Hand-over after my visit to the server builder.

They need a 2.5-inch hot-swap drive tray with status lights, so that a technician in the front aisle can change a failed SAS or SATA drive while the server runs. Volume is 500,000 a year. They will pay 6 dollars ex works, assembled.

**What it fits** (seen from the aisle, drive's base side up)
- Drive to SFF-8201: 69.85 ±0.25 mm wide, up to 100.45 long and 15 high, M3 side holes, up to 9 W. It may be fitted on a bench with a screwdriver.
- The server maker's own bay: 77 mm wide, walls 1 mm thick, trays stacked at 16 mm pitch. The right wall has a latch slot 8 mm high and 12 long, starting 2.6 mm behind the cage's front edge. The space is free to 5 mm from the wall's inner face.
- The drive's connector end sits 114.3 mm behind that edge. The closed tray may stand 4 mm in front of it.
- Four sprung backplane contacts in a column at 3 mm pitch, about 30 mm left of the middle: ground, data, clock, and 5 V at 50 mA.

**What it must do**
- The connector takes 40 N to mate or part. The hand should need 15 N at most, and the drive must be eased out by 5 mm or more.
- Release with one finger, 8 N at most. Expect abuse: 30 N on the release, 25 N on the grip.
- No side rattle. Earthed before the signals touch.
- Pass 0.5 l/s of cooling air for 60 Pa or less, with no unshielded gap over 5 mm across the front.
- Show activity, status, a locator and a do-not-remove warning.
- Plastics to UL 94 V-0, except pieces under 1 g. Empty mass 50 g at most.

We mould plastics and work thin metal. Our mould tools take four slides at most, and the assembly line drives no screws.

---

**What a 77 by 16 mm bay leaves**

The drive takes 69.85 of the 77 mm, so 7.15 mm remains for both rails, the side play and whatever stops the rattle. I make the tray 75.4 mm over the rails. In height, a 15 mm drive leaves 1 mm per tray, so nothing thick can go above or below it.

The loads are 40 N at the connector, 25 N on the grip and 30 N on the release.

**Which way the handle swings**

A flap hinged along its top edge can be about 15 mm long. With a hook bearing 7.7 mm from the pivot, 40 N at the connector costs 40 × 7.7 / 15 = 21 N, over the 15 N allowed. A lever hinged at the right end, beside the latch slot, has 52 mm to its tip and needs 40 × 7.7 / 52 = 6 N. I take the lever.

At 25 N on the tip, its weakest section is the right end of the waist, 45.6 mm away. The bevelled 9 × 2.4 mm section has a modulus of 7.5 mm³, so the stress is 25 × 45.6 / 7.5 = 152 MPa. No moulding compound we would use carries that, but die-cast zinc does.

**A moulded U lined with steel**

A zinc frame would be stiff, but two solid rails of 107 × 14.4 mm, 2.6 and 1.95 thick, weigh about 47 g before there is a bezel. That spends the 50 g. A folded steel tray still needs a moulded front for the latch and lights, and a joint between the two. One PC-ABS V0 moulding makes bezel and both rails, which also serves the price.

Plastic rails neither earth the drive nor hold a screw's clamping force for long, so a 0.4 mm stainless strip lines the left rail and a 0.3 mm liner the right. Between strip and flattened liner there is 70.15 mm, and the widest drive is 70.10. That 0.05 mm doesn't cover the moulding's tolerance, so the room must be widened before release. The liner is bowed about 1.4 mm into that room, and the drive presses it back.

The drive's screws are bought shoulder screws. The 4.2 mm shoulder passes through a 1.3 mm plastic seat and clamps only steel to the drive. The front holes are round, 4.3 mm, and take the insertion force: 20 N on 4.2 × 1.3 mm is under 4 MPa. The rear holes are slots, with 0.55 mm of room each way for tolerance and heat.

**Keeping the tray against one wall**

Two bowed leaves on the left rail stand 3.0 mm out, where the bay leaves 1.6. They push the right rail against its wall with an estimated 1 to 3.5 N, together with a smaller finger near the front. They also earth the strip while the tray is still far out of the bay.

**Hook, heel and catch**

The lever's hook swings through the slot and bears on its front edge. At the lever's end a heel swings in front of the cage wall, with a gap between heel and hook for the web of the wall. A torsion spring of about 12 N mm throws the released lever 12 degrees before the heel touches. That brings the tip out 11 mm, enough for a finger. Pulling on to 60 degrees prises the drive out 6.4 mm.

Prising also pushes the tray's front to the left. The button block therefore flares by 0.8 mm, which cuts the play at the mouth to 0.8. With the full 1.6 mm the heel would miss the wall at the start of the pull.

The lever's tooth pulls forwards, so a catch that moved forwards and back would follow it. Mine slides sideways. The button's 40-degree wedge turns 2.2 mm of push into 1.85 mm of catch travel, against 1.0 mm of overlap with the tooth. The button's spring ends at 2.9 N and the catch's at 1.5 N. With wedge friction the push is 2.9 + 1.5 × tan 54° = 5 N.

**Light across a hinge**

Lamps in the lever would need conductors that flex at every swap. Instead the lamps stay in the bezel, and a clear guide brings their light to the bezel's front. It crosses 1.3 mm of air to a lens in the lever. Two pipes end at the upper and lower edges of the lever's waist as the locator, and the button's face is thinned to 0.7 mm for the warning light.

One rigid-flex circuit could run from lamps to backplane, but it is a costly way to cover 100 mm of rail. Two small FR4 boards and a bought four-way flat cable do it for less. The cable lies in a 0.3 mm lane behind the strip.

**Shield and air**

A 0.1 mm spring-steel shield clips over the back of the bezel. Fourteen fingers above and fourteen below close the gap to the neighbouring trays, and a tongue bears on the strip. Its wall has 3.2 mm square vents. The tongue is 3.5 mm long, in a slot of 4.1 × 2.6 mm, because one of 5.5 mm would leave a slot 6.1 mm long.

Air enters above and below the lever's waist. The throat is 2 × 23.4 × 2.4 = 112 mm², so 0.5 l/s passes at 4.5 m/s. For 9 W that flow warms by about 15 K.

**Making the pieces**

- The frame's mould parts along the rails. Its four slides form the face, the room behind it and the rails' outsides. The rails' inner faces and the deep pockets have 0.5 degree of draft.
- The lever is cast with 1 degree of draft on hub and hook, reamed at the pivot and painted.
- Button and light guide are moulded in PC V0, and the catch in acetal, which slides well on zinc and PC. The lens and its dark mask are moulded in two shots.
- Shield, strip, liner and leaves come from progressive dies, with the bows formed on a multi-slide. The strip's and liner's tabs stay straight until fitted.
- The pivot pin is cold headed and the springs are coiled.
- The flat cable and the drive's screws are bought.

**Order of assembly**

Bond the lens into the lever, set lever and spring between the lugs, and press in the pin. From behind, fit the button, the catch and their springs. Stake the lamp board to the light guide, solder on the cable and snap the guide in. Stick the cable into its lane and clip on the shield. Bond the contact board to the strip. Lay in the leaves, fit strip and liner, fold their tabs and solder the cable's other end.

**Check against the brief**

- Bay width: met, 75.4 mm over the rails and 76.2 at the mouth.
- Pitch: met. All but the sprung fingers fits in 16 mm; the fingers are 16.8 mm over their crests and are pressed in.
- Standing forward: met, 2.9 mm at the ring, of 4 allowed.
- Latch slot: met. The hook is 6.5 mm high in 8 and reaches 3.8 mm past the wall's inner face, of 5.
- Backplane contacts: the board is in place, 30 mm left of the middle. Its pads must still be drawn.
- Hand force: about 6 N by leverage, with friction to be tested.
- Easing out: met at nominal sizes, 6.4 mm against 5. With the tray pushed fully left, only about 0.4 mm of heel is on the wall at first. The buyer must give the bay's tolerance, and the heel must grow if that uses up the 0.4.
- Release: about 5 N by working, to be tested.
- 25 N on the grip: the lever holds at 152 MPa, as die-cast zinc yields at about 210. Forced against its open stop, which bears about 4 mm from the pivot, it puts 25 × 52 / 4 = 325 N on the plastic shoulder and 350 N on the lugs. The stresses in both must be worked out, then tested.
- 30 N on the release: it goes through the button into the light guide's snaps, to be tested.
- Rattle: to be tested with the leaves' real force.
- Earth first: met. The leaves touch the wall long before the pads meet.
- Air: missed by working with a 15 mm drive. The front alone takes an estimated 35 Pa. All the air in the 1 mm over the drive would take 12 × 0.000018 × 0.1 × 0.0005 / (0.07 × 0.001³) = 154 Pa. The gaps round the rails about halve that, which makes some 110 Pa in all, to be tested. The solid lever leaves little of the face open. Drive and pitch fix the 1 mm, and the rails fill most of the room beside it, so before release the buyer must answer: can the fans give that pressure, or may such drives have less air?
- Gaps of 5 mm: missed. The vents are 4.2 mm across and the slot round the tongue 4.9, but the shield stops 4.7 mm short of the left wall and 5.2 short of the right, over the full height. Each finger presses with only about 0.1 N. Emissions must be tested. Before release the shield must reach both cage walls through the rails' roots, on the right behind the latch slot, and leave no opening over 5 mm across there. The roots' strength must then be worked out. The model doesn't have this change yet: it still has the shield that stops short of both walls.
- Lights: all four have their light paths, at 0.16 W / 5 V = 32 mA of the 50 allowed. The lamps and the chip that drives them are not drawn, and must be chosen to keep to that. The guide has no opaque baffles, so a little light strays; a trial must show whether it needs them.
- Flame rating: met if the PC-ABS is listed V-0 at the frame's 1 mm duct walls, which its data sheet must show. Only the catch, lens and perhaps the cable lack V-0, and each is under 1 g.
- Mass: met, 36 g.
- Price: not costed, which must be done before tools are ordered. The single frame moulding, snaps, folded tabs and plain boards serve it.
- Tooling and labour: met, with four slides in the frame's mould and no screws on the line.

design.py (build123d, millimetres) builds the pieces and their assembly, and ends with product, the parts list, where each made piece names the folder of its shop programs. Its other words: bodies: what moves as one, the first standing still; joins: how the copies of a body hold; joints: a tree, each at 0 in the pose drawn; after: joints that move first; holds_by: the pair that keeps a setting, or hand, or load; flexible: thin and springy; stops: copies that meet at the end of a range; followers: pushed along until they touch; springs: their two ends; order: each copy with the way it comes from, and how far; show: about six seconds of the product at work; stands: false if it is held, hung or bolted down; mounted: what a wall, door or bench holds; set: formed after fitting; part_of: the larger machine; yearly: how many are made in a year; spec: the ratings, loads, sizes and flows of such a product; tools: tool points with their payload.

FILE: design.py
from math import asin, atan2, cos, degrees, hypot, radians, sin, tan

from build123d import *

# Pieces are drawn with y = 0 at the front face and z = 0 at half the bezel's height.

# The drive's room: SFF-8201, M3 side holes 14 and 90.6 from the connector end and 3 from the base
drive_w, drive_l, drive_play = 69.85, 100.45, 0.3
drive_end, drive_base = 116.9, 7.2
screw_ys, screw_z, screw_d = (drive_end - 90.6, drive_end - 14), drive_base - 3, 3.4
# The drive's M3 shoulder screws have a flat head of 5.5 x 0.6. The shoulder passes the rail and clamps only strip or liner
shoulder_d, shoulder_l = 4.2, 1.3
shoulder_play, rear_float = 0.1, 0.5                     # in the rails' holes; the rear ones are slots, longer by so much each way
# The maker's own bay is 77 wide, with walls of 1. Its mouth lies 2.6 behind the tray's face, the slot for the hook 5.2

# Bezel
half_w, half_h, bezel_d, step_y = 37.7, 7.5, 12.2, 10.4
edge, draft_angle, zinc_draft, play = 0.9, 0.5, 1, 0.2
click, slide_play = 0.15, 0.1                            # a barb passes its edge by so much; play at each side of a slider
block_x, bay_y, bay_r = -21.9, 2.9, 1.4                  # button block, and the lever's bay beside it
flare, flare_y = 0.8, 4                                  # the block flares to the left in the bay's mouth, which keeps the heel on the right wall
dent_xs, dent_ys, dent_deep = (-36.5, -35.4), (4.5, 8), 0.4
seat_z, seat_y = 6.7, 3.8                                # seat of the shield
room_xs, room_y, room_z = (-33.5, 0.6), 4, 5.5           # room for latch and lamps
coring_ys, coring_zs, coring_deep = (2, 6, 11), (3.2, 6), 2.8            # pockets in its thick left wall
duct_xs, duct_z, mouth_flare = (1.6, 25), 5.7, 0.8       # air duct behind the lever's waist
duct_ribs, duct_rib_t, duct_rib_y = 2, 1, 6.5
pivot_x, pivot_y, lug_r, swing = 31, 7, 5.1, 60
lug_z, hub_room_x, hub_room_y = 4.6, 26, 10.1            # room between the lugs
bore_d, pin_play, pin_grip = 2.5, 0.06, 0.03             # pivot pin
pin_l, pin_head_d, pin_head_h = 12.8, 4, 0.5
gusset_y, gusset_r = 13.6, 4.5
barb_w, barb_h = 1.4, 0.35                               # barbs in the shield's windows

# Rails
rail_l, rail_z, left_t = 119, 7.2, 2.6
tip_y, tip_z, tip_t, tip_ramp = 107.5, 3.5, 1.4, 5       # the left tip is thinned for the cable's turn
lane_z, lane_deep = 1.9, 0.3                             # the cable's lane, below the parting line
bevel, bevel_ys, scoop_deep = 1.3, (11, 18.5), 2.6
left_scoop, right_scoop = (31, 41, 44.5, 47), (31, 45, 88, 97.5)
recess_l, recess_z = 7.8, 1.3                            # for the screws' heads
pocket_deep = 0.8                                        # for leaves and tabs

# Lever
lever_x, lever_t, square_end = -21, 2.4, 2.3
waist_z, waist_xs, waist_run = 4.5, (-1.4, 24.6), 3.2
groove_x, groove_w, groove_deep = -18.7, 0.6, 0.4
hub_r, hub_z, hub_foot, coil_z, coil_xs = 2.8, 4.4, 3.4, 2.6, (-4.9, 2.3)
hook_z, hook_t, hook_xs, hook_l, hook_tip = 3.25, 1.8, (8.3, 10.5), 2.9, 0.7     # from the pivot
heel_t, heel_root, hook_root = 0.8, (4, -5), 6.1         # the heel's tip, and the floor of the gap behind it, from the pivot
tooth_xs, tooth_z, tooth_ys, tooth_barb = (-19.8, -18.2), 2, (5.5, 7.2), 1.2
tooth_lead, tooth_window = 0.5, 5.6

# Activity ring
ring_x, ring_d, ring_bore, ring_ledge = -9.7, 10.2, 10.5, 0.7
mask_t, lens_t, lens_y = 1, 1, 0.7                       # depths
arc_rs, arc_gap = (3.1, 4.15), 1.2
icon_w, icon_bar, icon_disc, icon_z = 2.6, 0.5, 1.1, 1
key_l, key_w, key_h, key_play = 1, 1.2, 0.5, 0.15        # three keys centre the lens and hold it upright

# Button
button_x, button_w, button_h, button_r, button_proud, button_gap = -28.3, 8.6, 10.6, 0.7, 0.2, 0.35
button_wall, ear_w, ear_z, cheek_w, stroke = 1.2, 0.7, 4.1, 1.3, 2.2
glow_d, glow_z, glow_t = 2.4, 2.7, 0.7                   # its translucent face is thinned for the do-not-remove light
wedge_t, wedge_x, wedge_y, wedge_tip, wedge_angle = 2, -28.9, 5.2, 0.9, 40

# Catch and springs
catch_xs, catch_z, nose_lead, ramp_y = (-30.7, -21.5), 2.5, 0.7, 6.4
arm_x, arm_t = -17.5, 1.2                                # an arm behind the tooth keeps the catch square
spring_x, spring_y, spring_groove = -28.8, 8, 0.3        # seats of the catch's spring
catch_coil, button_coil = (0.25, 2.6, 5, 6), (0.3, 2.2, 13, 9.8)         # wire, outer diameter, turns, free length
return_x, pilot_d, pilot_tip, pilot_ls = -26.5, 1.4, 0.7, (3.5, 2.2)    # pilots of the button's spring, on button and guide
torsion_wire, torsion_r, torsion_turns, torsion_pitch, torsion_leg, torsion_preload = 0.5, 1.65, 7, 0.56, 5, 30

# Light guide and boards
guide_y, guide_t, rib_t = 9.4, 1.2, 1.2
pipe_d, pipe_offset, mid_pipe_d, collector_l = 1.8, 2.7, 2.4, 0.9
snap_xs, snap_w, snap_h = (-27.3, -11.35), 3, 0.6
slit_w, slit_pitch, slit_y = 1, 6.4, 5                   # slits make a spring of the wall round each barb
locator_x, locator_z, locator_w, locator_h = -0.9, 4.65, 2.4, 1.2        # blue pipes above and below the lever's waist
board_x, board_y, board_t, board_l, board_h = -16, 12.6, 0.8, 34.6, 12.2
peg_at, peg_hole, peg_d, post_d, peg_head_d, peg_head_h = [(-24.9, 3.3), (-24.9, -3.3), (-3.5, 0)], 1.6, 1.5, 2.6, 2.6, 0.6
contact_x, contact_w, contact_h, contact_top_w = -30, 7, 12.4, 4.6
collar_at, collar_d, collar_h = [(-31.8, 4.4), (-31.8, -4.4)], 1.2, 0.7  # collars of the strip that place the contact board
cable_ways, cable_pitch, cable_t, cable_r, cable_laps = 4, 0.8, 0.15, 1.5, (3, 2)

# EMI shield
shield_xs, shield_t, shield_r = (-34.6, 32.5), 0.1, 0.4
fingers, finger_pitch, finger_w, end_finger_w = 12, 5.15, 3.3, 2.8       # and one at each end
wall_y, fold_h, crest_y, crest_z, finger_tip = 15.5, 1.15, 13, 8.4, (15.8, 7.1)
slot_y, window_ys = 5.3, (10.8, 14.8)                    # the windows take the barbs, and let the air out round the drive
bead_l, bead_w, bead_h, bead_y = 6, 0.6, 0.12, 8
vent_w, vent_pitch, vent_r, vent_grid = 3.2, 3.9, 0.4, (16, 3)
tongue_xs, tongue_w, tongue_free = (-27.8, -28.1, -31.3), 1.8, 11         # root, bend and tip of the tongue that presses on the strip

# Left strip, right liner and side springs
strip_t, flange_x, flange_z, stop_x, stop_z, tail_z = 0.4, -26.4, 7.4, -33.7, 2.5, -6.2
web_ys, web_notch_z = (19, 115), 6.2
flange_hole_d, flange_hole_x, flange_hole_ys = 2.7, -30.5, (29.6, 50.1)
score_x, score_w, score_deep = -32.3, 0.3, 0.1
tab_w, tab_z, tab_top, tab_slot = 2.4, -3.4, 0.3, 0.6
liner_t, liner_ys, liner_bow_ys, liner_bow, liner_zs = 0.3, (19, 107.5), (30.5, 99), 1.3, (4.2, 7)
arch_z = 0.8                                             # the liner's arched lower edge is the drive's lead-in
leaf_t, side_t, leaf_w, leaf_r, leaf_ear, leaf_slide = 0.1, 0.08, 4, 1, 0.7, 1.3     # thickness, ear and sliding room
ledge_h = 0.2                                            # a tab over a sliding foot is folded onto a ledge
bow_ys, bow_half, bow_r, bow_angle, bow_foot = (49.7, 85), 11.2, 18, 31, 3
side_ys, side_out, side_r = (3.6, 4.8, 13.8, 21.8, 24.5), 3.1, 2         # tip, bend, crest, bend, heel

# Worked out
pin_d = bore_d - pin_play
wedge_slope = tan(radians(wedge_angle))
throw = stroke * wedge_slope                             # of the catch
return_y, hold_y = button_wall - button_proud, tooth_ys[0] - click
catch_ys, spring_wall = (room_y + slide_play, guide_y - slide_play), room_xs[0] - spring_groove
overtravel = degrees((bay_y - lever_t) / (pivot_x - lever_x - bay_r + play))     # the lever can be pressed so far past the catch
block_left = -half_w - flare
left_in = left_t - half_w
right_in = left_in + strip_t + drive_w + drive_play + liner_t
floor_x = half_w - pocket_deep
back = lever_t - pivot_y                                 # the lever's back, from the pivot
shield_x = sum(shield_xs) / 2
finger_xs = [shield_x + (k - (fingers - 1) / 2) * finger_pitch for k in range(fingers)]
slot_xs = list(zip([shield_xs[0] + end_finger_w] + [x + finger_w / 2 for x in finger_xs],
                   [x - finger_w / 2 for x in finger_xs] + [shield_xs[1] - end_finger_w]))
barb_xs, barb_y = [sum(xs) / 2 for xs in slot_xs[2::4]], window_ys[0] + click
vent_xs, vent_zs = ([middle + (k - (n - 1) / 2) * vent_pitch for k in range(n)] for middle, n in zip((shield_x, 0), vent_grid))
vent_at = [(x, z) for x in vent_xs for z in vent_zs if z < vent_zs[-1] or x > tongue_xs[0] + vent_w / 2]
pipe_at = [(ring_x + i * pipe_offset, k * pipe_offset) for i in (-1, 1) for k in (-1, 1)]
bow_ends = -bow_half - bow_foot - leaf_slide, bow_half + bow_foot        # the front foot slides under its tab
tab_ys = [side_ys[-1] - tab_w / 2] + [y + end + k * tab_w / 2 for y in bow_ys for end, k in zip(bow_ends, (1, -1))]
tab_gaps = [side_t] + [ledge_h, leaf_t] * len(bow_ys)
liner_tab_ys = liner_ys[0] + tab_w / 2 + 0.5, screw_ys[1]
stop_ys = drive_end - drive_l - strip_t - 0.1, drive_end + 0.1           # the strip's front and rear tabs begin here
cable_w = (cable_ways + 1) * cable_pitch
contact_y = stop_ys[1] + strip_t + 0.05                  # on a film of conductive glue, which earths it
cable_x, cable_y, cable_z = left_in - lane_deep + cable_t / 2 + 0.02, contact_y + board_t + cable_t / 2, lane_z - play - cable_w / 2
cable_ends = board_x - board_l / 2 + cable_laps[0], contact_x - contact_w / 2 + cable_laps[1]
torsion_angles = [degrees(asin((reach - torsion_wire / 2) / hypot(torsion_leg, torsion_r)) - atan2(torsion_r, torsion_leg))
                  for reach in (-back, hub_room_y - pivot_y)]
torsion_wrap = 360 * torsion_turns + 180 - sum(torsion_angles)

pin_profile = [(0, -pin_l), (pin_d / 2 - play, -pin_l), (pin_d / 2, 2 * play - pin_l), (pin_d / 2, 0), (pin_head_d / 2, 0),
               (pin_head_d / 2, pin_head_h - play), (pin_head_d / 2 - play, pin_head_h), (0, pin_head_h)]

# Middle lines of the sheet pieces, corner to corner
fold_y, band_z = seat_y + shield_t, seat_z + shield_t / 2
shield_half = [(wall_y, band_z), (fold_y, band_z), (fold_y, band_z + fold_h - shield_t), (crest_y, crest_z - shield_t / 2), finger_tip]
shield_line = [(y, -z) for y, z in shield_half[::-1]] + shield_half
tongue_line = [(tongue_xs[0], wall_y), (tongue_xs[1], wall_y), (tongue_xs[2], stop_ys[0] - shield_t / 2)]
web_x, top_z, liner_x = left_in + strip_t / 2, flange_z + strip_t / 2, right_in - liner_t / 2
strip_line = [(stop_ys[0] + strip_t / 2, stop_z), (stop_ys[0] + strip_t / 2, top_z),
              (stop_ys[1] + strip_t / 2, top_z), (stop_ys[1] + strip_t / 2, tail_z)]
strip_corner = [(left_in + 2 * strip_t, web_ys[1]), (stop_x, web_ys[1]), (stop_x, stop_ys[1] - strip_t)]     # the slant between its two bends
strip_tabs = [[(web_x, tab_z), *[(-floor_x - gap - strip_t / 2, z) for z in (tab_z, tab_top)]] for gap in tab_gaps]
liner_tab = [(liner_x, tab_z), (floor_x + liner_t / 2, tab_z), (floor_x + liner_t / 2, tab_top)]
liner_r = (liner_bow_ys[1] - liner_bow_ys[0]) ** 2 / 8 / liner_bow * 0.95
liner_line = [(liner_x, liner_ys[0]), (liner_x, liner_bow_ys[0]), (liner_x - 2 * liner_bow, sum(liner_bow_ys) / 2),
              (liner_x, liner_bow_ys[1]), (liner_x, liner_ys[1])]
bow_line = [(0, bow_ends[0]), (0, -bow_half), (-bow_half * tan(radians(bow_angle)), 0), (0, bow_half), (0, bow_ends[1])]
side_line = [(-side_out * (k == 2), y) for k, y in enumerate(side_ys)]


def to_front(y):
    """Sketch plane (x, z) that looks to the front."""
    return Plane.XZ.offset(-y)


def to_rear(y):
    """Sketch plane (x, -z) that looks to the rear."""
    return Plane((0, y, 0), x_dir=(1, 0, 0), z_dir=(0, 1, 0))


def slab(xs, ys, zs, mode=Mode.ADD):
    """A box between two x, two y and two z."""
    with Locations(tuple(sum(v) / 2 for v in (xs, ys, zs))):
        Box(*(abs(b - a) for a, b in (xs, ys, zs)), mode=mode)


def pocket(plane, xs, h, deep, angle=draft_angle):
    """A drafted rectangular pocket that runs from a sketch plane along its normal."""
    w, shrink = xs[1] - xs[0], deep * tan(radians(angle))
    with Locations(plane * Pos(sum(xs) / 2, 0, deep / 2) * Rot(X=90)):
        Wedge(w, deep, h, shrink, shrink, w - shrink, h - shrink, mode=Mode.SUBTRACT)


def about(middle, size):
    return middle - size / 2, middle + size / 2


def opened(x, y):
    """Where a point of the lever, given from its pivot, lies when the lever is wide open."""
    return tuple(Vector(pivot_x, pivot_y) + Vector(x, y).rotate(Axis.Z, swing))[:2]


def sheet(plane, corners, t, radii):
    """The section of a bent sheet, from its middle line and inner radii."""
    with BuildSketch(plane) as section:
        with BuildLine():
            FilletPolyline(corners, radius=[r + t / 2 for r in radii])
        trace(line_width=t)
    return section.sketch


def tab_section(corners, t, folded):
    """A fixing tab: folded over outside the rail, or straight as it leaves the die."""
    (x0, z), (x1, _), (_, top) = corners
    root = (x0, z + 1.5 * t + play)
    if folded:
        return sheet(Plane.XZ, [root, *corners], t, [t, t])
    reach = top - z - 1.5 * t * (2 - radians(90))
    return sheet(Plane.XZ, [root, (x0, z), (x1 + reach * (1 if x1 > x0 else -1), z)], t, [t])


def rail(side, upper, lower, scoop):
    """One rail. Its inner face, a row of (x, y), is drafted up and down from the parting line."""
    with BuildPart() as blade:
        for inside, way in ((upper, 1), (lower, -1)):
            plan = [(side * (half_w + 1), inside[0][1]), *inside, (side * (half_w + 1), inside[-1][1])]
            with BuildSketch(Plane((0, 0, lane_z), x_dir=(1, 0, 0), z_dir=(0, 0, way))):
                Polygon([(x, way * y) for x, y in plan][::-side * way], align=None)
            extrude(amount=2 * rail_z, taper=draft_angle)
        with BuildSketch(Plane.YZ):                                      # narrowed tip, and the scoop in the upper edge
            Polygon((bezel_d, -rail_z), (tip_y, -rail_z), (rail_l, -tip_z), (rail_l, tip_z), (tip_y, rail_z),
                    *zip(scoop[::-1], (rail_z, rail_z - scoop_deep, rail_z - scoop_deep, rail_z)), (bezel_d, rail_z), align=None)
        extrude(amount=half_w, both=True, mode=Mode.INTERSECT)
    return blade.part


def pipe_sections(gap=0):
    """The light pipes from the front: four for the ring, one for the status light, two for the locator."""
    with BuildSketch() as sections:
        with Locations(pipe_at):
            Circle(pipe_d / 2 + gap)
        with Locations((ring_x, 0)):
            Circle(mid_pipe_d / 2 + gap)
        with Locations((locator_x, locator_z), (locator_x, -locator_z)):
            Rectangle(locator_w + 2 * gap, locator_h + 2 * gap)
    return sections.sketch


def shoulder_holes():
    """A rail's holes from the side (y, z). The front one places the drive; the slot takes up shrinkage, heat and the drive's tolerance."""
    hole_d = shoulder_d + shoulder_play
    with BuildSketch() as holes:
        with Locations((screw_ys[0], screw_z)):
            Circle(hole_d / 2)
        with Locations((screw_ys[1], screw_z)):
            SlotOverall(hole_d + 2 * rear_float, hole_d)
    return holes.sketch

def make_frame():
    gusset_x = shield_xs[1] + play
    drive_front = drive_end - drive_l
    with BuildPart() as frame:
        # Bezel: button block, lever bay, round lugs, the shoulder for the lever's heel, and the right rail's gusset
        heel = [opened(s, back) for s in (0, (half_w - pivot_x + back * sin(radians(swing))) / cos(radians(swing)))]
        with BuildSketch() as plan:
            with BuildLine():
                Polyline((gusset_x, gusset_y), (gusset_x, bezel_d), (-half_w, bezel_d), (-half_w, step_y), (block_left, flare_y), (block_left, 0),
                         (block_x, 0), (block_x, bay_y), (pivot_x, bay_y), *heel, (half_w, drive_front), (liner_x - play, drive_front))
                RadiusArc((liner_x - play, drive_front), (gusset_x, gusset_y), gusset_r)
            make_face()
            fillet(plan.vertices().sort_by_distance((block_x, bay_y))[0], bay_r)
            with Locations((pivot_x, pivot_y)):
                Circle(lug_r)
        extrude(amount=half_h, both=True)
        chamfer(frame.faces().sort_by(Axis.Y)[0].edges().filter_by(Axis.X), edge)
        fillet(frame.faces().sort_by(Axis.X)[0].edges().filter_by(lambda e: e.center().Y < edge), edge - play)
        slab(dent_xs, dent_ys, (half_h - dent_deep, half_h), Mode.SUBTRACT)
        with BuildSketch(Plane.XY.offset(rail_z), Plane.XY.offset(-half_h)):     # steps down to the rails, behind the bezel and round the lugs
            Polygon((gusset_x, step_y), (gusset_x, bay_y), (half_w, bay_y), (half_w, step_y), align=None)
            with Locations((pivot_x, pivot_y)):
                Circle(lug_r, mode=Mode.SUBTRACT)
            with Locations((0, step_y)):
                Rectangle(2 * half_w, bezel_d, align=(Align.CENTER, Align.MIN))
        extrude(amount=half_h - rail_z, mode=Mode.SUBTRACT)
        inside = [(left_in, 0), (left_in, tip_y + 1), (tip_t - half_w, tip_y + tip_ramp), (tip_t - half_w, rail_l + 1)]
        add(rail(-1, inside, [(x - lane_deep, y) for x, y in inside], left_scoop))
        add(rail(1, *[[(right_in, 0), (right_in, rail_l + 1)]] * 2, right_scoop))

        # Seats and barbs for the shield, above and below
        for k in (1, -1):
            slab((shield_xs[0] - play, gusset_x), (seat_y, bezel_d + 1), (k * seat_z, k * half_h), Mode.SUBTRACT)
            with BuildSketch(*[Plane.YZ.offset(x) for x in barb_xs]):
                Polygon([(barb_y, k * seat_z), (bezel_d, k * seat_z), (barb_y + barb_h, k * (seat_z + barb_h)),
                         (barb_y, k * (seat_z + barb_h))][::k], align=None)
            extrude(amount=barb_w / 2, both=True)

        # Room for latch and lamps, with the openings for button, tooth and light pipes
        pocket(to_front(bezel_d), room_xs, 2 * room_z, bezel_d - room_y)
        pocket(to_front(bezel_d), (spring_wall, spring_x), catch_coil[1] + play, bezel_d - spring_y + (catch_coil[1] + play) / 2)
        with BuildSketch(to_front(room_y)):
            with Locations((button_x, 0)):
                RectangleRounded(button_w + 2 * slide_play, button_h + 2 * slide_play, button_r + slide_play)
        extrude(amount=room_y, taper=draft_angle, mode=Mode.SUBTRACT)
        chamfer(frame.faces().sort_by(Axis.Y)[0].inner_wires().edges(), button_gap - slide_play)
        with BuildSketch(to_rear(room_y)):                               # the button's ears run between the left wall and two cheeks
            with Locations([(button_x + button_w / 2 + ear_w + slide_play, k * (ear_z + room_z + play) / 2) for k in (1, -1)]):
                Rectangle(cheek_w, room_z + play - ear_z, align=(Align.MIN, Align.CENTER))
        extrude(amount=guide_y - play - room_y, taper=draft_angle)
        slab((lever_x - 2 * play, tooth_xs[1] + 3 * play), (bay_y - bay_r, room_y), about(0, tooth_window), Mode.SUBTRACT)
        with BuildSketch(to_front(room_y)):
            add(pipe_sections(slide_play + 0.05))
        extrude(amount=room_y - bay_y, mode=Mode.SUBTRACT)
        for x in snap_xs:
            slab(about(x, snap_w + 2 * play), (guide_y - play, guide_y + guide_t + slide_play), (-half_h, half_h), Mode.SUBTRACT)
            for slit_x in about(x, slit_pitch):
                slab(about(slit_x, slit_w), (slit_y, bezel_d), (-half_h, half_h), Mode.SUBTRACT)
        for ys, z, h in [(coring_ys[1:], 0, leaf_w + 2 * play)] + [(coring_ys[::2], k * sum(coring_zs) / 2, coring_zs[1] - coring_zs[0]) for k in (1, -1)]:
            pocket(Plane.YZ.offset(block_left) * Pos(Y=z), ys, h, flare + coring_deep)

        # Air duct with a flared mouth and ribs set back, and the room for the lever's hub and hook
        duct_w = duct_xs[1] - duct_xs[0]
        pocket(to_rear(bay_y), duct_xs, 2 * duct_z, bezel_d - bay_y)
        chamfer(frame.edges().filter_by(Axis.X).filter_by(lambda e: abs(e.length - duct_w) + abs(e.center().Y - bay_y) < 0.01), mouth_flare)
        with BuildSketch(to_front(bezel_d)):
            with Locations((sum(duct_xs) / 2, 0)), GridLocations(duct_w / (duct_ribs + 1), 0, duct_ribs, 1):
                Rectangle(duct_rib_t, 2 * (duct_z + play))
        extrude(amount=bezel_d - duct_rib_y, taper=draft_angle)
        pocket(to_rear(0), (hub_room_x, half_w + 1), 2 * lug_z, hub_room_y)
        with BuildSketch():
            post = hook_xs[0] - 1.5 * play
            Polygon((pivot_x, pivot_y), (half_w + 1, pivot_y), (half_w + 1, pivot_y + hook_xs[1]), (pivot_x, pivot_y + hook_xs[1]),
                    opened(post, 4), opened(post, 0), align=None)
        extrude(amount=hook_z + play, both=True, mode=Mode.SUBTRACT)
        with Locations((pivot_x, pivot_y, seat_z)):
            CounterBoreHole((pin_d - pin_grip) / 2, (pin_head_d + play) / 2, pin_head_h)

        # Outside the rails: screw seats, pockets for the side springs, slots for the tabs
        for side, inside, tabs in ((-1, left_in, zip(tab_ys, tab_gaps)), (1, right_in, [(y, 0) for y in liner_tab_ys])):
            with Locations(Location((side * half_w, sum(bevel_ys) / 2, half_h), (0, 45, 0))):         # bevel at the rail's root
                Box(bevel, bevel_ys[1] - bevel_ys[0], bevel, mode=Mode.SUBTRACT)
            for y in screw_ys:
                slab((inside + side * shoulder_l, side * half_w), about(y, recess_l), (recess_z, rail_z), Mode.SUBTRACT)
            extrude(Plane.YZ.offset(inside) * shoulder_holes(), amount=left_t, both=True, mode=Mode.SUBTRACT)
            for y, gap in tabs:
                floor = floor_x + ledge_h * (gap == ledge_h)
                slab((side * floor, side * half_w), about(y, tab_w + 2 * play), (tab_z, tab_top + play), Mode.SUBTRACT)
                slab((side * (half_w - left_t), side * half_w), about(y, tab_w + 2 * play), about(tab_z, tab_slot), Mode.SUBTRACT)
        for ys in [(y + bow_ends[0] - leaf_slide, y + bow_ends[1] + play) for y in bow_ys] + [(side_ys[0] - leaf_slide, side_ys[-1] + play)]:
            slab((block_left, -floor_x), ys, about(0, leaf_w + 2 * play), Mode.SUBTRACT)
    return frame.part


def heel_gap():
    """The gap that takes the web of the bay's wall, about the pivot. The hook draws the tray in by it; after 12 free degrees the heel prises it out."""
    far, heel_y = hook_xs[1] + 1, heel_t - pivot_y
    with BuildSketch() as gap:
        Polygon(heel_root, (half_w - pivot_x, heel_y), (far, heel_y), (far, (far - hook_root) * tan(radians(zinc_draft)) - hook_t),
                (hook_root, -hook_t), align=None)
        fillet(gap.vertices().sort_by(Axis.X)[:2], 0.4)
    return gap.sketch


def ring_keys(gap=0):
    with BuildSketch() as keys:
        with PolarLocations((ring_d - key_l) / 2 - slide_play, 3, angular_range=270):
            Rectangle(key_l + gap, key_w + gap)
    return keys.sketch


def make_lever(drilled=True):
    """About its pivot."""
    x0, x1, front = lever_x - pivot_x, half_w - pivot_x, -pivot_y
    w0, w1 = (x - pivot_x for x in waist_xs)
    with BuildPart() as lever:
        # Face plate with its waist
        upper = [(x1, half_h), (w1 + waist_run, half_h), (w1, waist_z), (w0, waist_z), (w0 - waist_run, half_h), (x0, half_h)]
        with BuildSketch(to_front(back)):
            Polygon(upper + [(x, -z) for x, z in upper[::-1]], align=None)
        extrude(amount=lever_t)
        fillet(lever.faces().sort_by(Axis.X)[0].edges().sort_by(Axis.Y)[-1], bay_r - play)
        chamfer(lever.faces().sort_by(Axis.Y)[0].edges().filter_by(Axis.Z, reverse=True), edge)
        slab((x1 - square_end, x1), (front, back), (-half_h, half_h))
        extrude(heel_gap(), amount=half_h, both=True, mode=Mode.SUBTRACT)
        with BuildSketch(Plane.YZ.offset(w0)):                           # bevels behind the waist let the air in
            with Locations((back, waist_z), (back, -waist_z)):
                RegularPolygon(edge, 4)
        extrude(amount=w1 - w0, mode=Mode.SUBTRACT)
        with BuildSketch(Plane.YZ.offset(groove_x - pivot_x)):          # grip groove round the tip
            with Locations((front, 0)):
                Rectangle(2 * lever_t, 2 * half_h)
            inner = [(back, half_h - groove_deep), (front + edge + play, half_h - groove_deep), (front + groove_deep, half_h - edge - play)]
            Polygon(inner + [(y, -z) for y, z in inner[::-1]], align=None, mode=Mode.SUBTRACT)
        extrude(amount=groove_w / 2, both=True, mode=Mode.SUBTRACT)
        with BuildSketch(Plane.XY.offset(hub_z), Plane.XY.offset(-hub_z).rotated((180, 0, 0))):
            Circle(lug_r + play)
        extrude(amount=half_h, mode=Mode.SUBTRACT)

        # Seat of the ring lens
        with Locations(to_front(front) * Pos(ring_x - pivot_x, 0)):
            CounterBoreHole(ring_bore / 2 - ring_ledge, ring_bore / 2, lens_y + lens_t)
        with BuildSketch(to_front(back) * Pos(ring_x - pivot_x, 0)):
            add(ring_keys(key_play))
        extrude(amount=lever_t - lens_y - lens_t, mode=Mode.SUBTRACT)

        # Hub and hook
        with BuildPart():
            for x, w, z in ((0, 2 * hub_foot, hub_z), (x1, 2 * x1, hook_z)):
                with BuildSketch(to_rear(back)):
                    with Locations((x, 0)):
                        Rectangle(w, 2 * z)
                extrude(amount=hook_l - back + 1, taper=zinc_draft)
            for xs, floor in ((coil_xs, back), (about(0, 2 * hub_foot), 0)):             # for the spring
                pocket(to_front(hook_l), xs, 2 * coil_z, hook_l - floor, zinc_draft)
            with BuildSketch() as plan:
                Polygon((-hub_foot + play, back), (hook_xs[1], back), (hook_xs[1], 0.3), (hook_xs[0] + hook_tip, hook_l),
                        (hook_xs[0], hook_l), (hook_xs[0] - 0.1, 0), (-hub_r, 0), align=None)
                add(heel_gap(), mode=Mode.SUBTRACT)
                fillet(plan.vertices().group_by(Axis.X)[-1], edge)
                Circle(hub_r)
            extrude(amount=half_h, both=True, mode=Mode.INTERSECT)
        if drilled:
            Hole(bore_d / 2)

        # Tooth for the catch
        t0, t1 = (x - pivot_x for x in tooth_xs)
        y0, y1 = (y - pivot_y for y in tooth_ys)
        with BuildPart():
            with BuildSketch():
                Polygon((t0, back), (t1, back), (t1 - 0.1, y1), (t0, y1), (t0 - tooth_barb, y1 - tooth_barb), (t0 - tooth_barb, y0),
                        (t0, y0), align=None)
            extrude(amount=tooth_z, both=True)
            with BuildSketch(Plane.YZ):
                side = [(back, tooth_z), (y1 - tooth_lead, tooth_z - 0.1), (y1, tooth_z - 0.1 - tooth_lead)]
                Polygon([(y, -z) for y, z in side] + side[::-1], align=None)
            extrude(amount=x0, mode=Mode.INTERSECT)
    return lever.part


def ring_windows():
    """Four arcs for the activity light and two bars for the status light."""
    with BuildSketch() as windows:
        Circle(arc_rs[1])
        Circle(arc_rs[0], mode=Mode.SUBTRACT)
        for turn in (0, 90):
            Rectangle(ring_d, arc_gap, rotation=turn, mode=Mode.SUBTRACT)
        for z, height in ((icon_z, icon_bar), (-icon_z, icon_disc)):
            with Locations((0, z)):
                SlotOverall(icon_w, height)
    return windows.sketch


def make_ring_lens():
    with BuildPart() as lens:
        Cylinder(ring_d / 2, lens_t, align=(Align.CENTER, Align.CENTER, Align.MAX))
        extrude(ring_windows(), amount=mask_t)
        extrude(ring_keys(), amount=-lens_t - key_h)
    return lens.part


def make_ring_mask():
    """The opaque second shot round the lens's windows."""
    with BuildPart() as mask:
        Cylinder(ring_d / 2, mask_t, align=(Align.CENTER, Align.CENTER, Align.MIN))
        extrude(ring_windows(), amount=mask_t, mode=Mode.SUBTRACT)
    return mask.part


def make_button():
    """About the middle of its opening. Its upper and lower walls run on as guides, either side of the catch."""
    rim, x = guide_y - stroke, wedge_x - button_x
    with BuildPart() as button:
        with BuildSketch(to_front(rim)):
            RectangleRounded(button_w, button_h, button_r)
        extrude(amount=rim + button_proud, taper=draft_angle)
        fillet(button.faces().sort_by(Axis.Y)[0].edges(), 0.4)
        with BuildSketch(to_front(rim)):                                 # ears
            Rectangle(button_w + 2 * ear_w, button_h - play)
        extrude(amount=rim - room_y, taper=draft_angle)
        pocket(to_front(rim), about(0, button_w - 2 * button_wall), button_h - 2 * button_wall, rim - return_y)
        pocket(to_front(rim), (-button_w, button_w), 2 * ear_z, rim - room_y + stroke + play)         # passes over the catch
        with BuildSketch(to_front(return_y)):
            with Locations((0, glow_z)):
                Circle(glow_d / 2)
        extrude(amount=button_wall - glow_t, mode=Mode.SUBTRACT)
        with BuildSketch(to_rear(return_y)):
            with Locations((return_x - button_x, 0)):
                Circle(pilot_d / 2)
        extrude(amount=pilot_ls[0], taper=draft_angle)
        with BuildPart():                                                # wedge
            with BuildSketch(to_rear(glow_t)):
                with Locations((x + wedge_tip, 0)):
                    Rectangle(button_w / 2 - wedge_tip / 2, wedge_t, align=(Align.MAX, Align.CENTER))
            extrude(amount=wedge_y - glow_t, taper=draft_angle)
            split(bisect_by=Plane((x, wedge_y, 0), z_dir=(1, -wedge_slope, 0)))
    return button.part


def make_catch():
    """A ramp takes the button's wedge, a trough behind it holds the spring, a nose holds the lever."""
    (tail, end), (front, rear), nose = catch_xs, catch_ys, tooth_xs[0] - play
    ramp = [wedge_x + (y - wedge_y) * wedge_slope for y in (front, ramp_y)]
    window = return_x + button_coil[1] / 2 + throw + play                # the button's spring passes through too
    trough = catch_coil[1] + play
    with BuildPart() as catch:
        with BuildSketch():
            Polygon((tail, front), (nose - nose_lead, front), (nose, front + nose_lead), (nose, hold_y), (end, hold_y), (end, rear - arm_t),
                    (arm_x, rear - arm_t), (arm_x, rear), (tail, rear), align=None)
        extrude(amount=catch_z, both=True)
        slab((tail, spring_x), (spring_y - trough / 2, rear), about(0, trough), Mode.SUBTRACT)
        with BuildSketch():
            Polygon((ramp[0], front), (window, front), (window, rear), (ramp[1], rear), (ramp[1], ramp_y), align=None)
        extrude(amount=button_coil[1] / 2 + play, both=True, mode=Mode.SUBTRACT)
    return catch.part


def coil(wire, outer, length):
    # The tube that the coils of a fitted spring fill
    with BuildPart() as spring:
        with BuildSketch():
            Circle(outer / 2)
            Circle(outer / 2 - wire, mode=Mode.SUBTRACT)
        extrude(amount=length)
    return spring.part


def make_catch_spring():
    return coil(*catch_coil[:2], spring_x - spring_wall)


def make_button_spring():
    return coil(*button_coil[:2], guide_y - return_y)


def torsion_path():
    """The lever spring's wire about the pivot: the leg on the lever, the coils, the leg on the bezel."""
    height = torsion_pitch * torsion_wrap / 360
    with BuildLine() as path:
        coils = Helix(torsion_pitch, height, torsion_r, center=(0, 0, -height / 2), mode=Mode.PRIVATE).rotate(Axis.Z, torsion_angles[0] - 90)
        legs = [Vector(torsion_leg, 0).rotate(Axis.Z, torsion_angles[0] + turn) for turn in (0, torsion_wrap)]
        Line(coils @ 0 - legs[0], coils @ 0)
        add(coils)
        Line(coils @ 1, coils @ 1 + legs[1])
    return path.wire()


def make_lever_spring():
    path = torsion_path()
    with BuildPart() as spring:
        with BuildSketch(Plane(path @ 0, z_dir=path % 0)):
            Circle(torsion_wire / 2)
        sweep(path=path)
    return spring.part


def make_pivot_pin():
    # Knurled under the head, where it grips the upper lug; drawn plain
    with BuildPart() as pin:
        with BuildSketch(Plane.XZ):
            Polygon(pin_profile, align=None)
        revolve(axis=Axis.Z)
    return pin.part


def make_light_guide(staked=True):
    """Light pipes on a plate that also closes the catch's track and carries the lamp board."""
    x0, x1, half = room_xs[0] + play, room_xs[1] - play, room_z - play
    rear = guide_y + guide_t
    with BuildPart() as guide:
        slab((x0, x1), (guide_y, rear), (-half, half))
        with BuildSketch(to_front(guide_y)):
            add(pipe_sections())
        extrude(amount=guide_y - bay_y - slide_play, taper=draft_angle)
        with BuildSketch(to_rear(rear)):                                 # each pipe reaches back to its LED, so that the lights don't mix
            add(pipe_sections())
        extrude(amount=collector_l)
        with BuildSketch(to_front(guide_y)):                             # the catch's ribs, of which the upper lights the button, and a foot
            with Locations([((x0 + catch_xs[1]) / 2, k * (catch_z + play + rib_t / 2)) for k in (1, -1)]):
                Rectangle(catch_xs[1] - x0, rib_t)
            with Locations((locator_x, 0)):
                Rectangle(rib_t, 2 * catch_z)
        extrude(amount=guide_y - room_y, taper=draft_angle)
        with Locations(to_front(guide_y) * Pos(return_x, 0)):
            Cone(pilot_d / 2, pilot_tip / 2, pilot_ls[1], align=(Align.CENTER, Align.CENTER, Align.MIN))
        for k in (1, -1):                                                # barbs
            with BuildSketch(*[Plane.YZ.offset(x) for x in snap_xs]):
                Polygon([(guide_y, k * half), (rear, k * half), (rear, k * (half + snap_h)), (rear - 0.3, k * (half + snap_h))][::k], align=None)
            extrude(amount=snap_w / 2, both=True)
        head = (peg_head_d, peg_head_h) if staked else (peg_d, peg_head_h * (peg_head_d / peg_d) ** 2)
        for d, length in ((post_d, board_y - rear), (peg_d, board_t), head):     # posts, pegs and their heat-staked heads
            rear += length
            with BuildSketch(to_front(rear)):
                with Locations(peg_at):
                    Circle(d / 2)
            extrude(amount=length)
    return guide.part


def make_lamp_board():
    with BuildPart() as board:
        with BuildSketch():
            RectangleRounded(board_l, board_h, 0.5)
            with Locations([(x - board_x, z) for x, z in peg_at]):
                Circle(peg_hole / 2, mode=Mode.SUBTRACT)
        extrude(amount=board_t)
    return board.part


def make_contact_board():
    """Its y runs downward in the tray."""
    with BuildPart() as board:
        with BuildSketch() as outline:
            Rectangle(contact_w, contact_h)
            Rectangle(contact_top_w, flange_z, align=(Align.CENTER, Align.MAX))
            fillet(outline.vertices(), 0.5)
            with Locations([(x - contact_x, -z) for x, z in collar_at]):
                Circle((collar_d + strip_t + slide_play) / 2, mode=Mode.SUBTRACT)
        extrude(amount=board_t)
    return board.part


def make_flex_cable():
    """Flat flexible cable, 4 ways at 0.8 pitch: from the lamp board's back, along the left rail, round the strip's rear tab."""
    y = board_y + board_t + cable_t / 2
    route = [(cable_ends[0], y), (cable_x, y), (cable_x, tip_y + 1), (tip_t - half_w - cable_t, cable_y), (cable_ends[1], cable_y)]
    with BuildPart() as cable:
        extrude(sheet(Plane.XY, route, cable_t, [cable_r] * 3), amount=cable_w / 2, both=True)
    return cable.part

def make_shield():
    """A vented wall with two bands that clip on the bezel; the fingers fold back over the bands."""
    (y0, z0), (y1, z1) = shield_half[2:4]
    slope = atan2(z1 - z0, y1 - y0)
    with BuildPart() as shield:
        extrude(sheet(Plane.YZ.offset(shield_x), shield_line, shield_t, [shield_r] * 8), amount=shield_xs[1] - shield_x, both=True)
        split(bisect_by=Plane.XY)
        for xs in slot_xs:                                               # slots between the fingers, and windows in the band
            slab(xs, (0, finger_tip[0] + 1), (band_z + shield_t, crest_z), Mode.SUBTRACT)
            for ys in ((0, slot_y), window_ys):
                slab(xs, ys, (0, crest_z), Mode.SUBTRACT)
        for lift, mode in ((shield_t / 2, Mode.ADD), (-shield_t / 2, Mode.SUBTRACT)):    # a bead on each finger but the end ones
            with BuildSketch(Location((shield_x, bead_y, z0 + (bead_y - y0) * tan(slope)), (degrees(slope), 0, 0)) * Plane.XY.offset(lift)):
                with GridLocations(finger_pitch, 0, fingers, 1):
                    SlotOverall(bead_l + 2 * bead_h, bead_w + 2 * bead_h, rotation=90)
            extrude(amount=bead_h, taper=45, mode=mode)
        mirror(about=Plane.XY)
        with BuildSketch(to_front(wall_y)):                              # vents, and the earthing tongue in place of two of them
            with Locations(vent_at):
                RectangleRounded(vent_w, vent_w, vent_r)
        extrude(amount=shield_t, both=True, mode=Mode.SUBTRACT)
        slab((vent_xs[0] - vent_w / 2, tongue_xs[0]), about(wall_y, shield_t), about(vent_zs[-1], tongue_w + 4 * play), Mode.SUBTRACT)
        extrude(sheet(Plane.XY.offset(vent_zs[-1]), tongue_line, shield_t, [shield_r]), amount=tongue_w / 2, both=True)
    return shield.part


def make_strip(folded=True):
    web_z = tab_z + 1.5 * strip_t
    with BuildPart() as strip:
        # Flange over the drive's base, turned down at both ends; web along the rail
        extrude(sheet(Plane.YZ.offset(stop_x), strip_line, strip_t, [strip_t] * 2), amount=flange_x - stop_x, dir=(1, 0, 0))
        angle = sheet(to_front(web_ys[0]), [(stop_x, top_z), (web_x, top_z), (web_x, web_z)], strip_t, [strip_t])
        extrude(angle, amount=web_ys[1] - web_ys[0], dir=(0, 1, 0))
        slab(about(web_x, strip_t), (stop_ys[0] + strip_t, web_ys[0]), (web_z, web_notch_z))
        with BuildSketch(Plane.XY.offset(flange_z)):
            Polygon(strip_corner, align=None)
        extrude(amount=strip_t)
        for y, tab in zip(tab_ys, strip_tabs):
            extrude(tab_section(tab if folded else strip_tabs[0], strip_t, folded).translate((0, y, 0)), amount=tab_w / 2, both=True)
        with Locations([(flange_hole_x, y, top_z) for y in flange_hole_ys]):
            Hole(flange_hole_d / 2, depth=strip_t)
        with Locations([Plane.YZ * Pos(y, screw_z, web_x) for y in screw_ys]):
            Hole(screw_d / 2, depth=strip_t)
        with Locations([to_front(stop_ys[1] + strip_t) * Pos(x, z) for x, z in collar_at]):
            Cylinder((collar_d + strip_t) / 2, collar_h, align=(Align.CENTER, Align.CENTER, Align.MAX))
            Hole(collar_d / 2, depth=collar_h)
        slab(about(score_x, score_w), (web_ys[0] + 2, web_ys[1]), about(top_z + strip_t / 2, 2 * score_deep), Mode.SUBTRACT)
    return strip.part


def liner_outline():
    """The liner from the side (y, z): an ear for each screw, and between them a low band that is arched below."""
    (y0, y1), (bow0, bow1), (low, high) = liner_ys, liner_bow_ys, liner_zs
    bottom = tab_z + 1.5 * liner_t + play
    with BuildLine() as outline:
        Polyline((bow1, bottom), (y1, bottom), (y1, high), (bow1, high), (right_scoop[2], low), (right_scoop[1], low), (bow0, high),
                 (y0, high), (y0, bottom), (bow0, bottom))
        SagittaArc((bow0, bottom), (bow1, bottom), arch_z - bottom)
    return outline.wire()


def make_liner(folded=True):
    """A bowed leaf that the drive presses flat, and that the screws then clamp to the drive's side."""
    with BuildPart() as liner:
        extrude(sheet(Plane.XY, liner_line, liner_t, [leaf_r, liner_r, leaf_r]), amount=rail_z, both=True)
        with BuildSketch(Plane.YZ):
            make_face(liner_outline().edges())
            with Locations([(y, screw_z) for y in screw_ys]):
                Circle(screw_d / 2, mode=Mode.SUBTRACT)
        extrude(amount=half_w, mode=Mode.INTERSECT)
        for y in liner_tab_ys:
            extrude(tab_section(liner_tab, liner_t, folded).translate((0, y, 0)), amount=tab_w / 2, both=True)
    return liner.part


def leaf(corners, t, crest_r):
    """A side leaf. The ear on its rear foot keys it in the rail; its front foot slides."""
    heel = corners[-1][1]
    with BuildPart() as spring:
        extrude(sheet(Plane.XY, corners, t, [leaf_r, crest_r, leaf_r]), amount=leaf_w / 2, both=True)
        slab(about(0, t), (heel - tab_w, heel), (-leaf_w / 2 - leaf_ear, 0))
    return spring.part


def make_side_spring():
    return leaf(bow_line, leaf_t, bow_r)


def make_side_finger():
    return leaf(side_line, side_t, side_r)


mid = crest_z

if __name__ == "__main__":
    side_spring = make_side_spring()
    assembly = Compound(children=[
        Location((0, 0, mid)) * make_frame(),  # Frame-1
        Location((pivot_x, pivot_y, mid)) * make_lever(),  # Lever-1
        Location((ring_x, lens_y, mid), (90, 0, 0)) * make_ring_lens(),  # Ring lens-1
        Location((ring_x, lens_y, mid), (90, 0, 0)) * make_ring_mask(),  # Ring mask-1
        Location((pivot_x, pivot_y, mid)) * make_lever_spring(),  # Lever spring-1
        Location((pivot_x, pivot_y, mid + seat_z - pin_head_h)) * make_pivot_pin(),  # Pivot pin-1
        Location((button_x, 0, mid)) * make_button(),  # Button-1
        Location((0, 0, mid)) * make_catch(),  # Catch-1
        Location((spring_wall, spring_y, mid), (0, 90, 0)) * make_catch_spring(),  # Catch spring-1
        Location((return_x, return_y, mid), (-90, 0, 0)) * make_button_spring(),  # Button spring-1
        Location((0, 0, mid)) * make_light_guide(),  # Light guide-1
        Location((board_x, board_y + board_t, mid), (90, 0, 0)) * make_lamp_board(),  # Lamp board-1
        Location((0, 0, mid + cable_z)) * make_flex_cable(),  # Flex cable-1
        Location((contact_x, contact_y, mid), (-90, 0, 0)) * make_contact_board(),  # Contact board-1
        Location((0, 0, mid)) * make_shield(),  # EMI shield-1
        *[Location((-floor_x - leaf_t / 2, y, mid)) * side_spring for y in bow_ys],  # Side spring
        Location((-floor_x - side_t / 2, 0, mid)) * make_side_finger(),  # Side finger spring-1
        Location((0, 0, mid)) * make_strip(),  # Left strip-1
        Location((0, 0, mid)) * make_liner(),  # Liner spring-1
    ])

leg_tips = [list(Vector(pivot_x, pivot_y, mid) + torsion_path() @ end) for end in (0, 1)]
dark, steel = "#474d59", "stainless steel"
product = {
    "name": "2.5-inch hot-swap drive tray",
    "yearly": 500000,
    "part_of": "server drive bay",
    "stands": False,
    "mounted": ["Frame-1"],                              # it slides in the bay, and the lever's hook holds it there
    "pieces": {
        "Frame": {"folder": "frame", "material": "PC-ABS V0", "finish": dark + " plastic"},
        "Lever": {"folder": "lever", "material": "zinc", "finish": dark + " paint"},
        "Ring lens": {"folder": "ring_lens", "material": "PC", "finish": "clear"},
        "Ring mask": {"folder": "ring_mask", "material": "PC-ABS V0", "finish": dark + " plastic"},
        "Lever spring": {"folder": "lever_spring", "material": "stainless spring steel 301", "finish": steel},
        "Pivot pin": {"folder": "pivot_pin", "material": "stainless steel 304", "finish": steel},
        "Button": {"folder": "button", "material": "PC V0", "finish": "#e0458b plastic"},
        "Catch": {"folder": "catch", "material": "acetal (POM)", "finish": "black plastic"},
        # Both coil springs are of spring-hard 304 wire
        "Catch spring": {"folder": "catch_spring", "material": "stainless steel 304", "finish": steel},
        "Button spring": {"folder": "button_spring", "material": "stainless steel 304", "finish": steel},
        "Light guide": {"folder": "light_guide", "material": "PC V0", "finish": "clear", "set": True},
        "Lamp board": {"folder": "lamp_board", "material": "FR4"},
        "Flex cable": {"bought": "flat flexible cable, polyimide, 4 ways at 0.8 pitch, adhesive-backed, 30 V 0.5 A", "finish": "#c4731c plastic",
                       "material": "PET", "grams": 0.2, "flexible": True},
        "Contact board": {"folder": "contact_board", "material": "FR4"},
        "EMI shield": {"folder": "shield", "material": "stainless spring steel 301", "finish": steel, "flexible": True},
        "Side spring": {"folder": "side_spring", "material": "stainless spring steel 301", "finish": steel, "flexible": True},
        "Side finger spring": {"folder": "side_finger", "material": "stainless spring steel 301", "finish": steel, "flexible": True},
        "Left strip": {"folder": "strip", "material": "stainless steel 304", "finish": steel, "set": True},
        "Liner spring": {"folder": "liner", "material": "stainless steel 304", "finish": steel, "set": True, "flexible": True},
    },
    "bodies": {"frame": ["Frame-1"], "lever": ["Lever-1", "Ring lens-1", "Ring mask-1"], "button": ["Button-1"], "catch": ["Catch-1"]},
    "joins": [
        ["Pivot pin-1", "Frame-1", "press"], ["Ring mask-1", "Ring lens-1", "overmould"], ["Ring lens-1", "Lever-1", "glue"],
        ["Light guide-1", "Frame-1", "snap"], ["Light guide-1", "Lamp board-1", "stake"], ["EMI shield-1", "Frame-1", "snap"],
        ["Flex cable-1", "Lamp board-1", "solder"], ["Flex cable-1", "Contact board-1", "solder"], ["Contact board-1", "Left strip-1", "glue"],
        ["Flex cable-1", "Frame-1", "glue"],
        # Their tabs pass through the rails and are folded over, the strip's over the feet of the side leaves
        ["Left strip-1", "Frame-1", "stake"], ["Liner spring-1", "Frame-1", "stake"],
    ],
    "joints": [
        {"name": "button", "type": "slide", "on": "frame", "moves": "button", "at": [button_x, 0, mid], "axis": [0, 1, 0], "range": [0, stroke]},
        {"name": "catch", "type": "slide", "on": "frame", "moves": "catch", "at": [spring_x, spring_y, mid], "axis": [-1, 0, 0], "range": [0, throw]},
        {"name": "lever", "type": "hinge", "on": "frame", "moves": "lever", "at": [pivot_x, pivot_y, mid], "axis": [0, 0, 1],
         "range": [-overtravel, swing], "after": {"button": stroke}, "holds_by": ["Catch-1", "Lever-1"]},
    ],
    "followers": [{"joint": "catch", "between": ["Catch-1", "Button-1", "Lever-1"], "toward": -1}],
    "stops": [
        {"joint": "button", "at": 0, "between": ["Button-1", "Frame-1"]}, {"joint": "button", "at": stroke, "between": ["Button-1", "Light guide-1"]},
        {"joint": "lever", "at": -overtravel, "between": ["Lever-1", "Frame-1"]}, {"joint": "lever", "at": swing, "between": ["Lever-1", "Frame-1"]},
    ],
    "springs": [
        {"copy": "Catch spring-1", "from": ["frame", [spring_wall, spring_y, mid]], "to": ["catch", [spring_x, spring_y, mid]]},
        {"copy": "Button spring-1", "from": ["frame", [return_x, guide_y, mid]], "to": ["button", [return_x, return_y, mid]]},
        {"copy": "Lever spring-1", "from": ["lever", leg_tips[0]], "to": ["frame", leg_tips[1]]},
    ],
    "order": [
        {"put": ["Frame-1"]},
        # The mask is moulded onto the lens as a second shot
        {"group": "ring", "steps": [{"put": ["Ring lens-1"]}, {"put": ["Ring mask-1"], "from": [0, -1, 0], "travel": 5}]},
        {"group": "handle", "steps": [{"put": ["Lever-1"]}, {"put": ["@ring"], "from": [0, -1, 0], "travel": 5},
                                      {"put": ["Lever spring-1"], "from": [0, 1, 0], "travel": 12}]},
        {"put": ["@handle"], "from": [0, -1, 0], "travel": 15},
        {"put": ["Pivot pin-1"], "from": [0, 0, 1], "travel": 16},
        {"put": ["Button-1"], "from": [0, 1, 0], "travel": 15},
        {"put": ["Catch-1"], "path": [[-throw, 0, 0], [0, 15, 0]]},
        {"put": ["Catch spring-1", "Button spring-1"], "from": [0, 1, 0], "travel": 15},
        {"group": "lamps", "steps": [{"put": ["Lamp board-1"]}, {"put": ["Light guide-1"], "from": [0, -1, 0], "travel": 5},
                                     {"put": ["Flex cable-1"], "from": [0, 1, 0], "travel": 5}]},
        {"put": ["@lamps"], "from": [0, 1, 0], "travel": 120},
        {"put": ["EMI shield-1"], "path": [[0, 15, 0], [0, 0, 20]]},
        {"put": ["Side spring-1", "Side spring-2", "Side finger spring-1"], "from": [-1, 0, 0], "travel": 5},
        {"group": "strip", "steps": [{"put": ["Left strip-1"]}, {"put": ["Contact board-1"], "from": [0, 1, 0], "travel": 5}]},
        {"put": ["@strip"], "path": [[10, 0, 0], [0, 0, 20]]},
        {"put": ["Liner spring-1"], "path": [[-10, 0, 0], [0, 0, 20]]},
    ],
    "show": [
        {"light": True, "seconds": 1}, {"move": {"button": stroke}, "seconds": 0.6}, {"move": {"lever": 25}, "seconds": 0.4},
        {"move": {"button": 0}, "seconds": 0.4}, {"move": {"lever": swing}, "seconds": 1.2}, {"move": {"lever": 10}, "seconds": 1.2},
        {"move": {"lever": 0}, "seconds": 1},
    ],
    "spec": {
        "size": [82.2, 119.3, 16.8], "grams": 36, "volts": 5, "watts": 0.16,
        "mates": [["Frame-1", "drive 2.5 bay"]],
        "swap": {"pull": [0, -1, 0], "grip": "Lever-1", "release": "button", "tools": False},
        "air": {"in": [0, -1, 0], "watts": 9, "rise": 15},
        "work": [{"drive": "button", "by": "finger", "out": "catch", "travel": throw}],
        "loads": [{"joint": "lever", "newtons": 25}, {"joint": "button", "newtons": 30},
                  {"on": "Lever-1", "newtons": 40, "way": [0, 1, 0], "at": [pivot_x + hook_xs[0], pivot_y - hook_t, mid]}],
    },
}
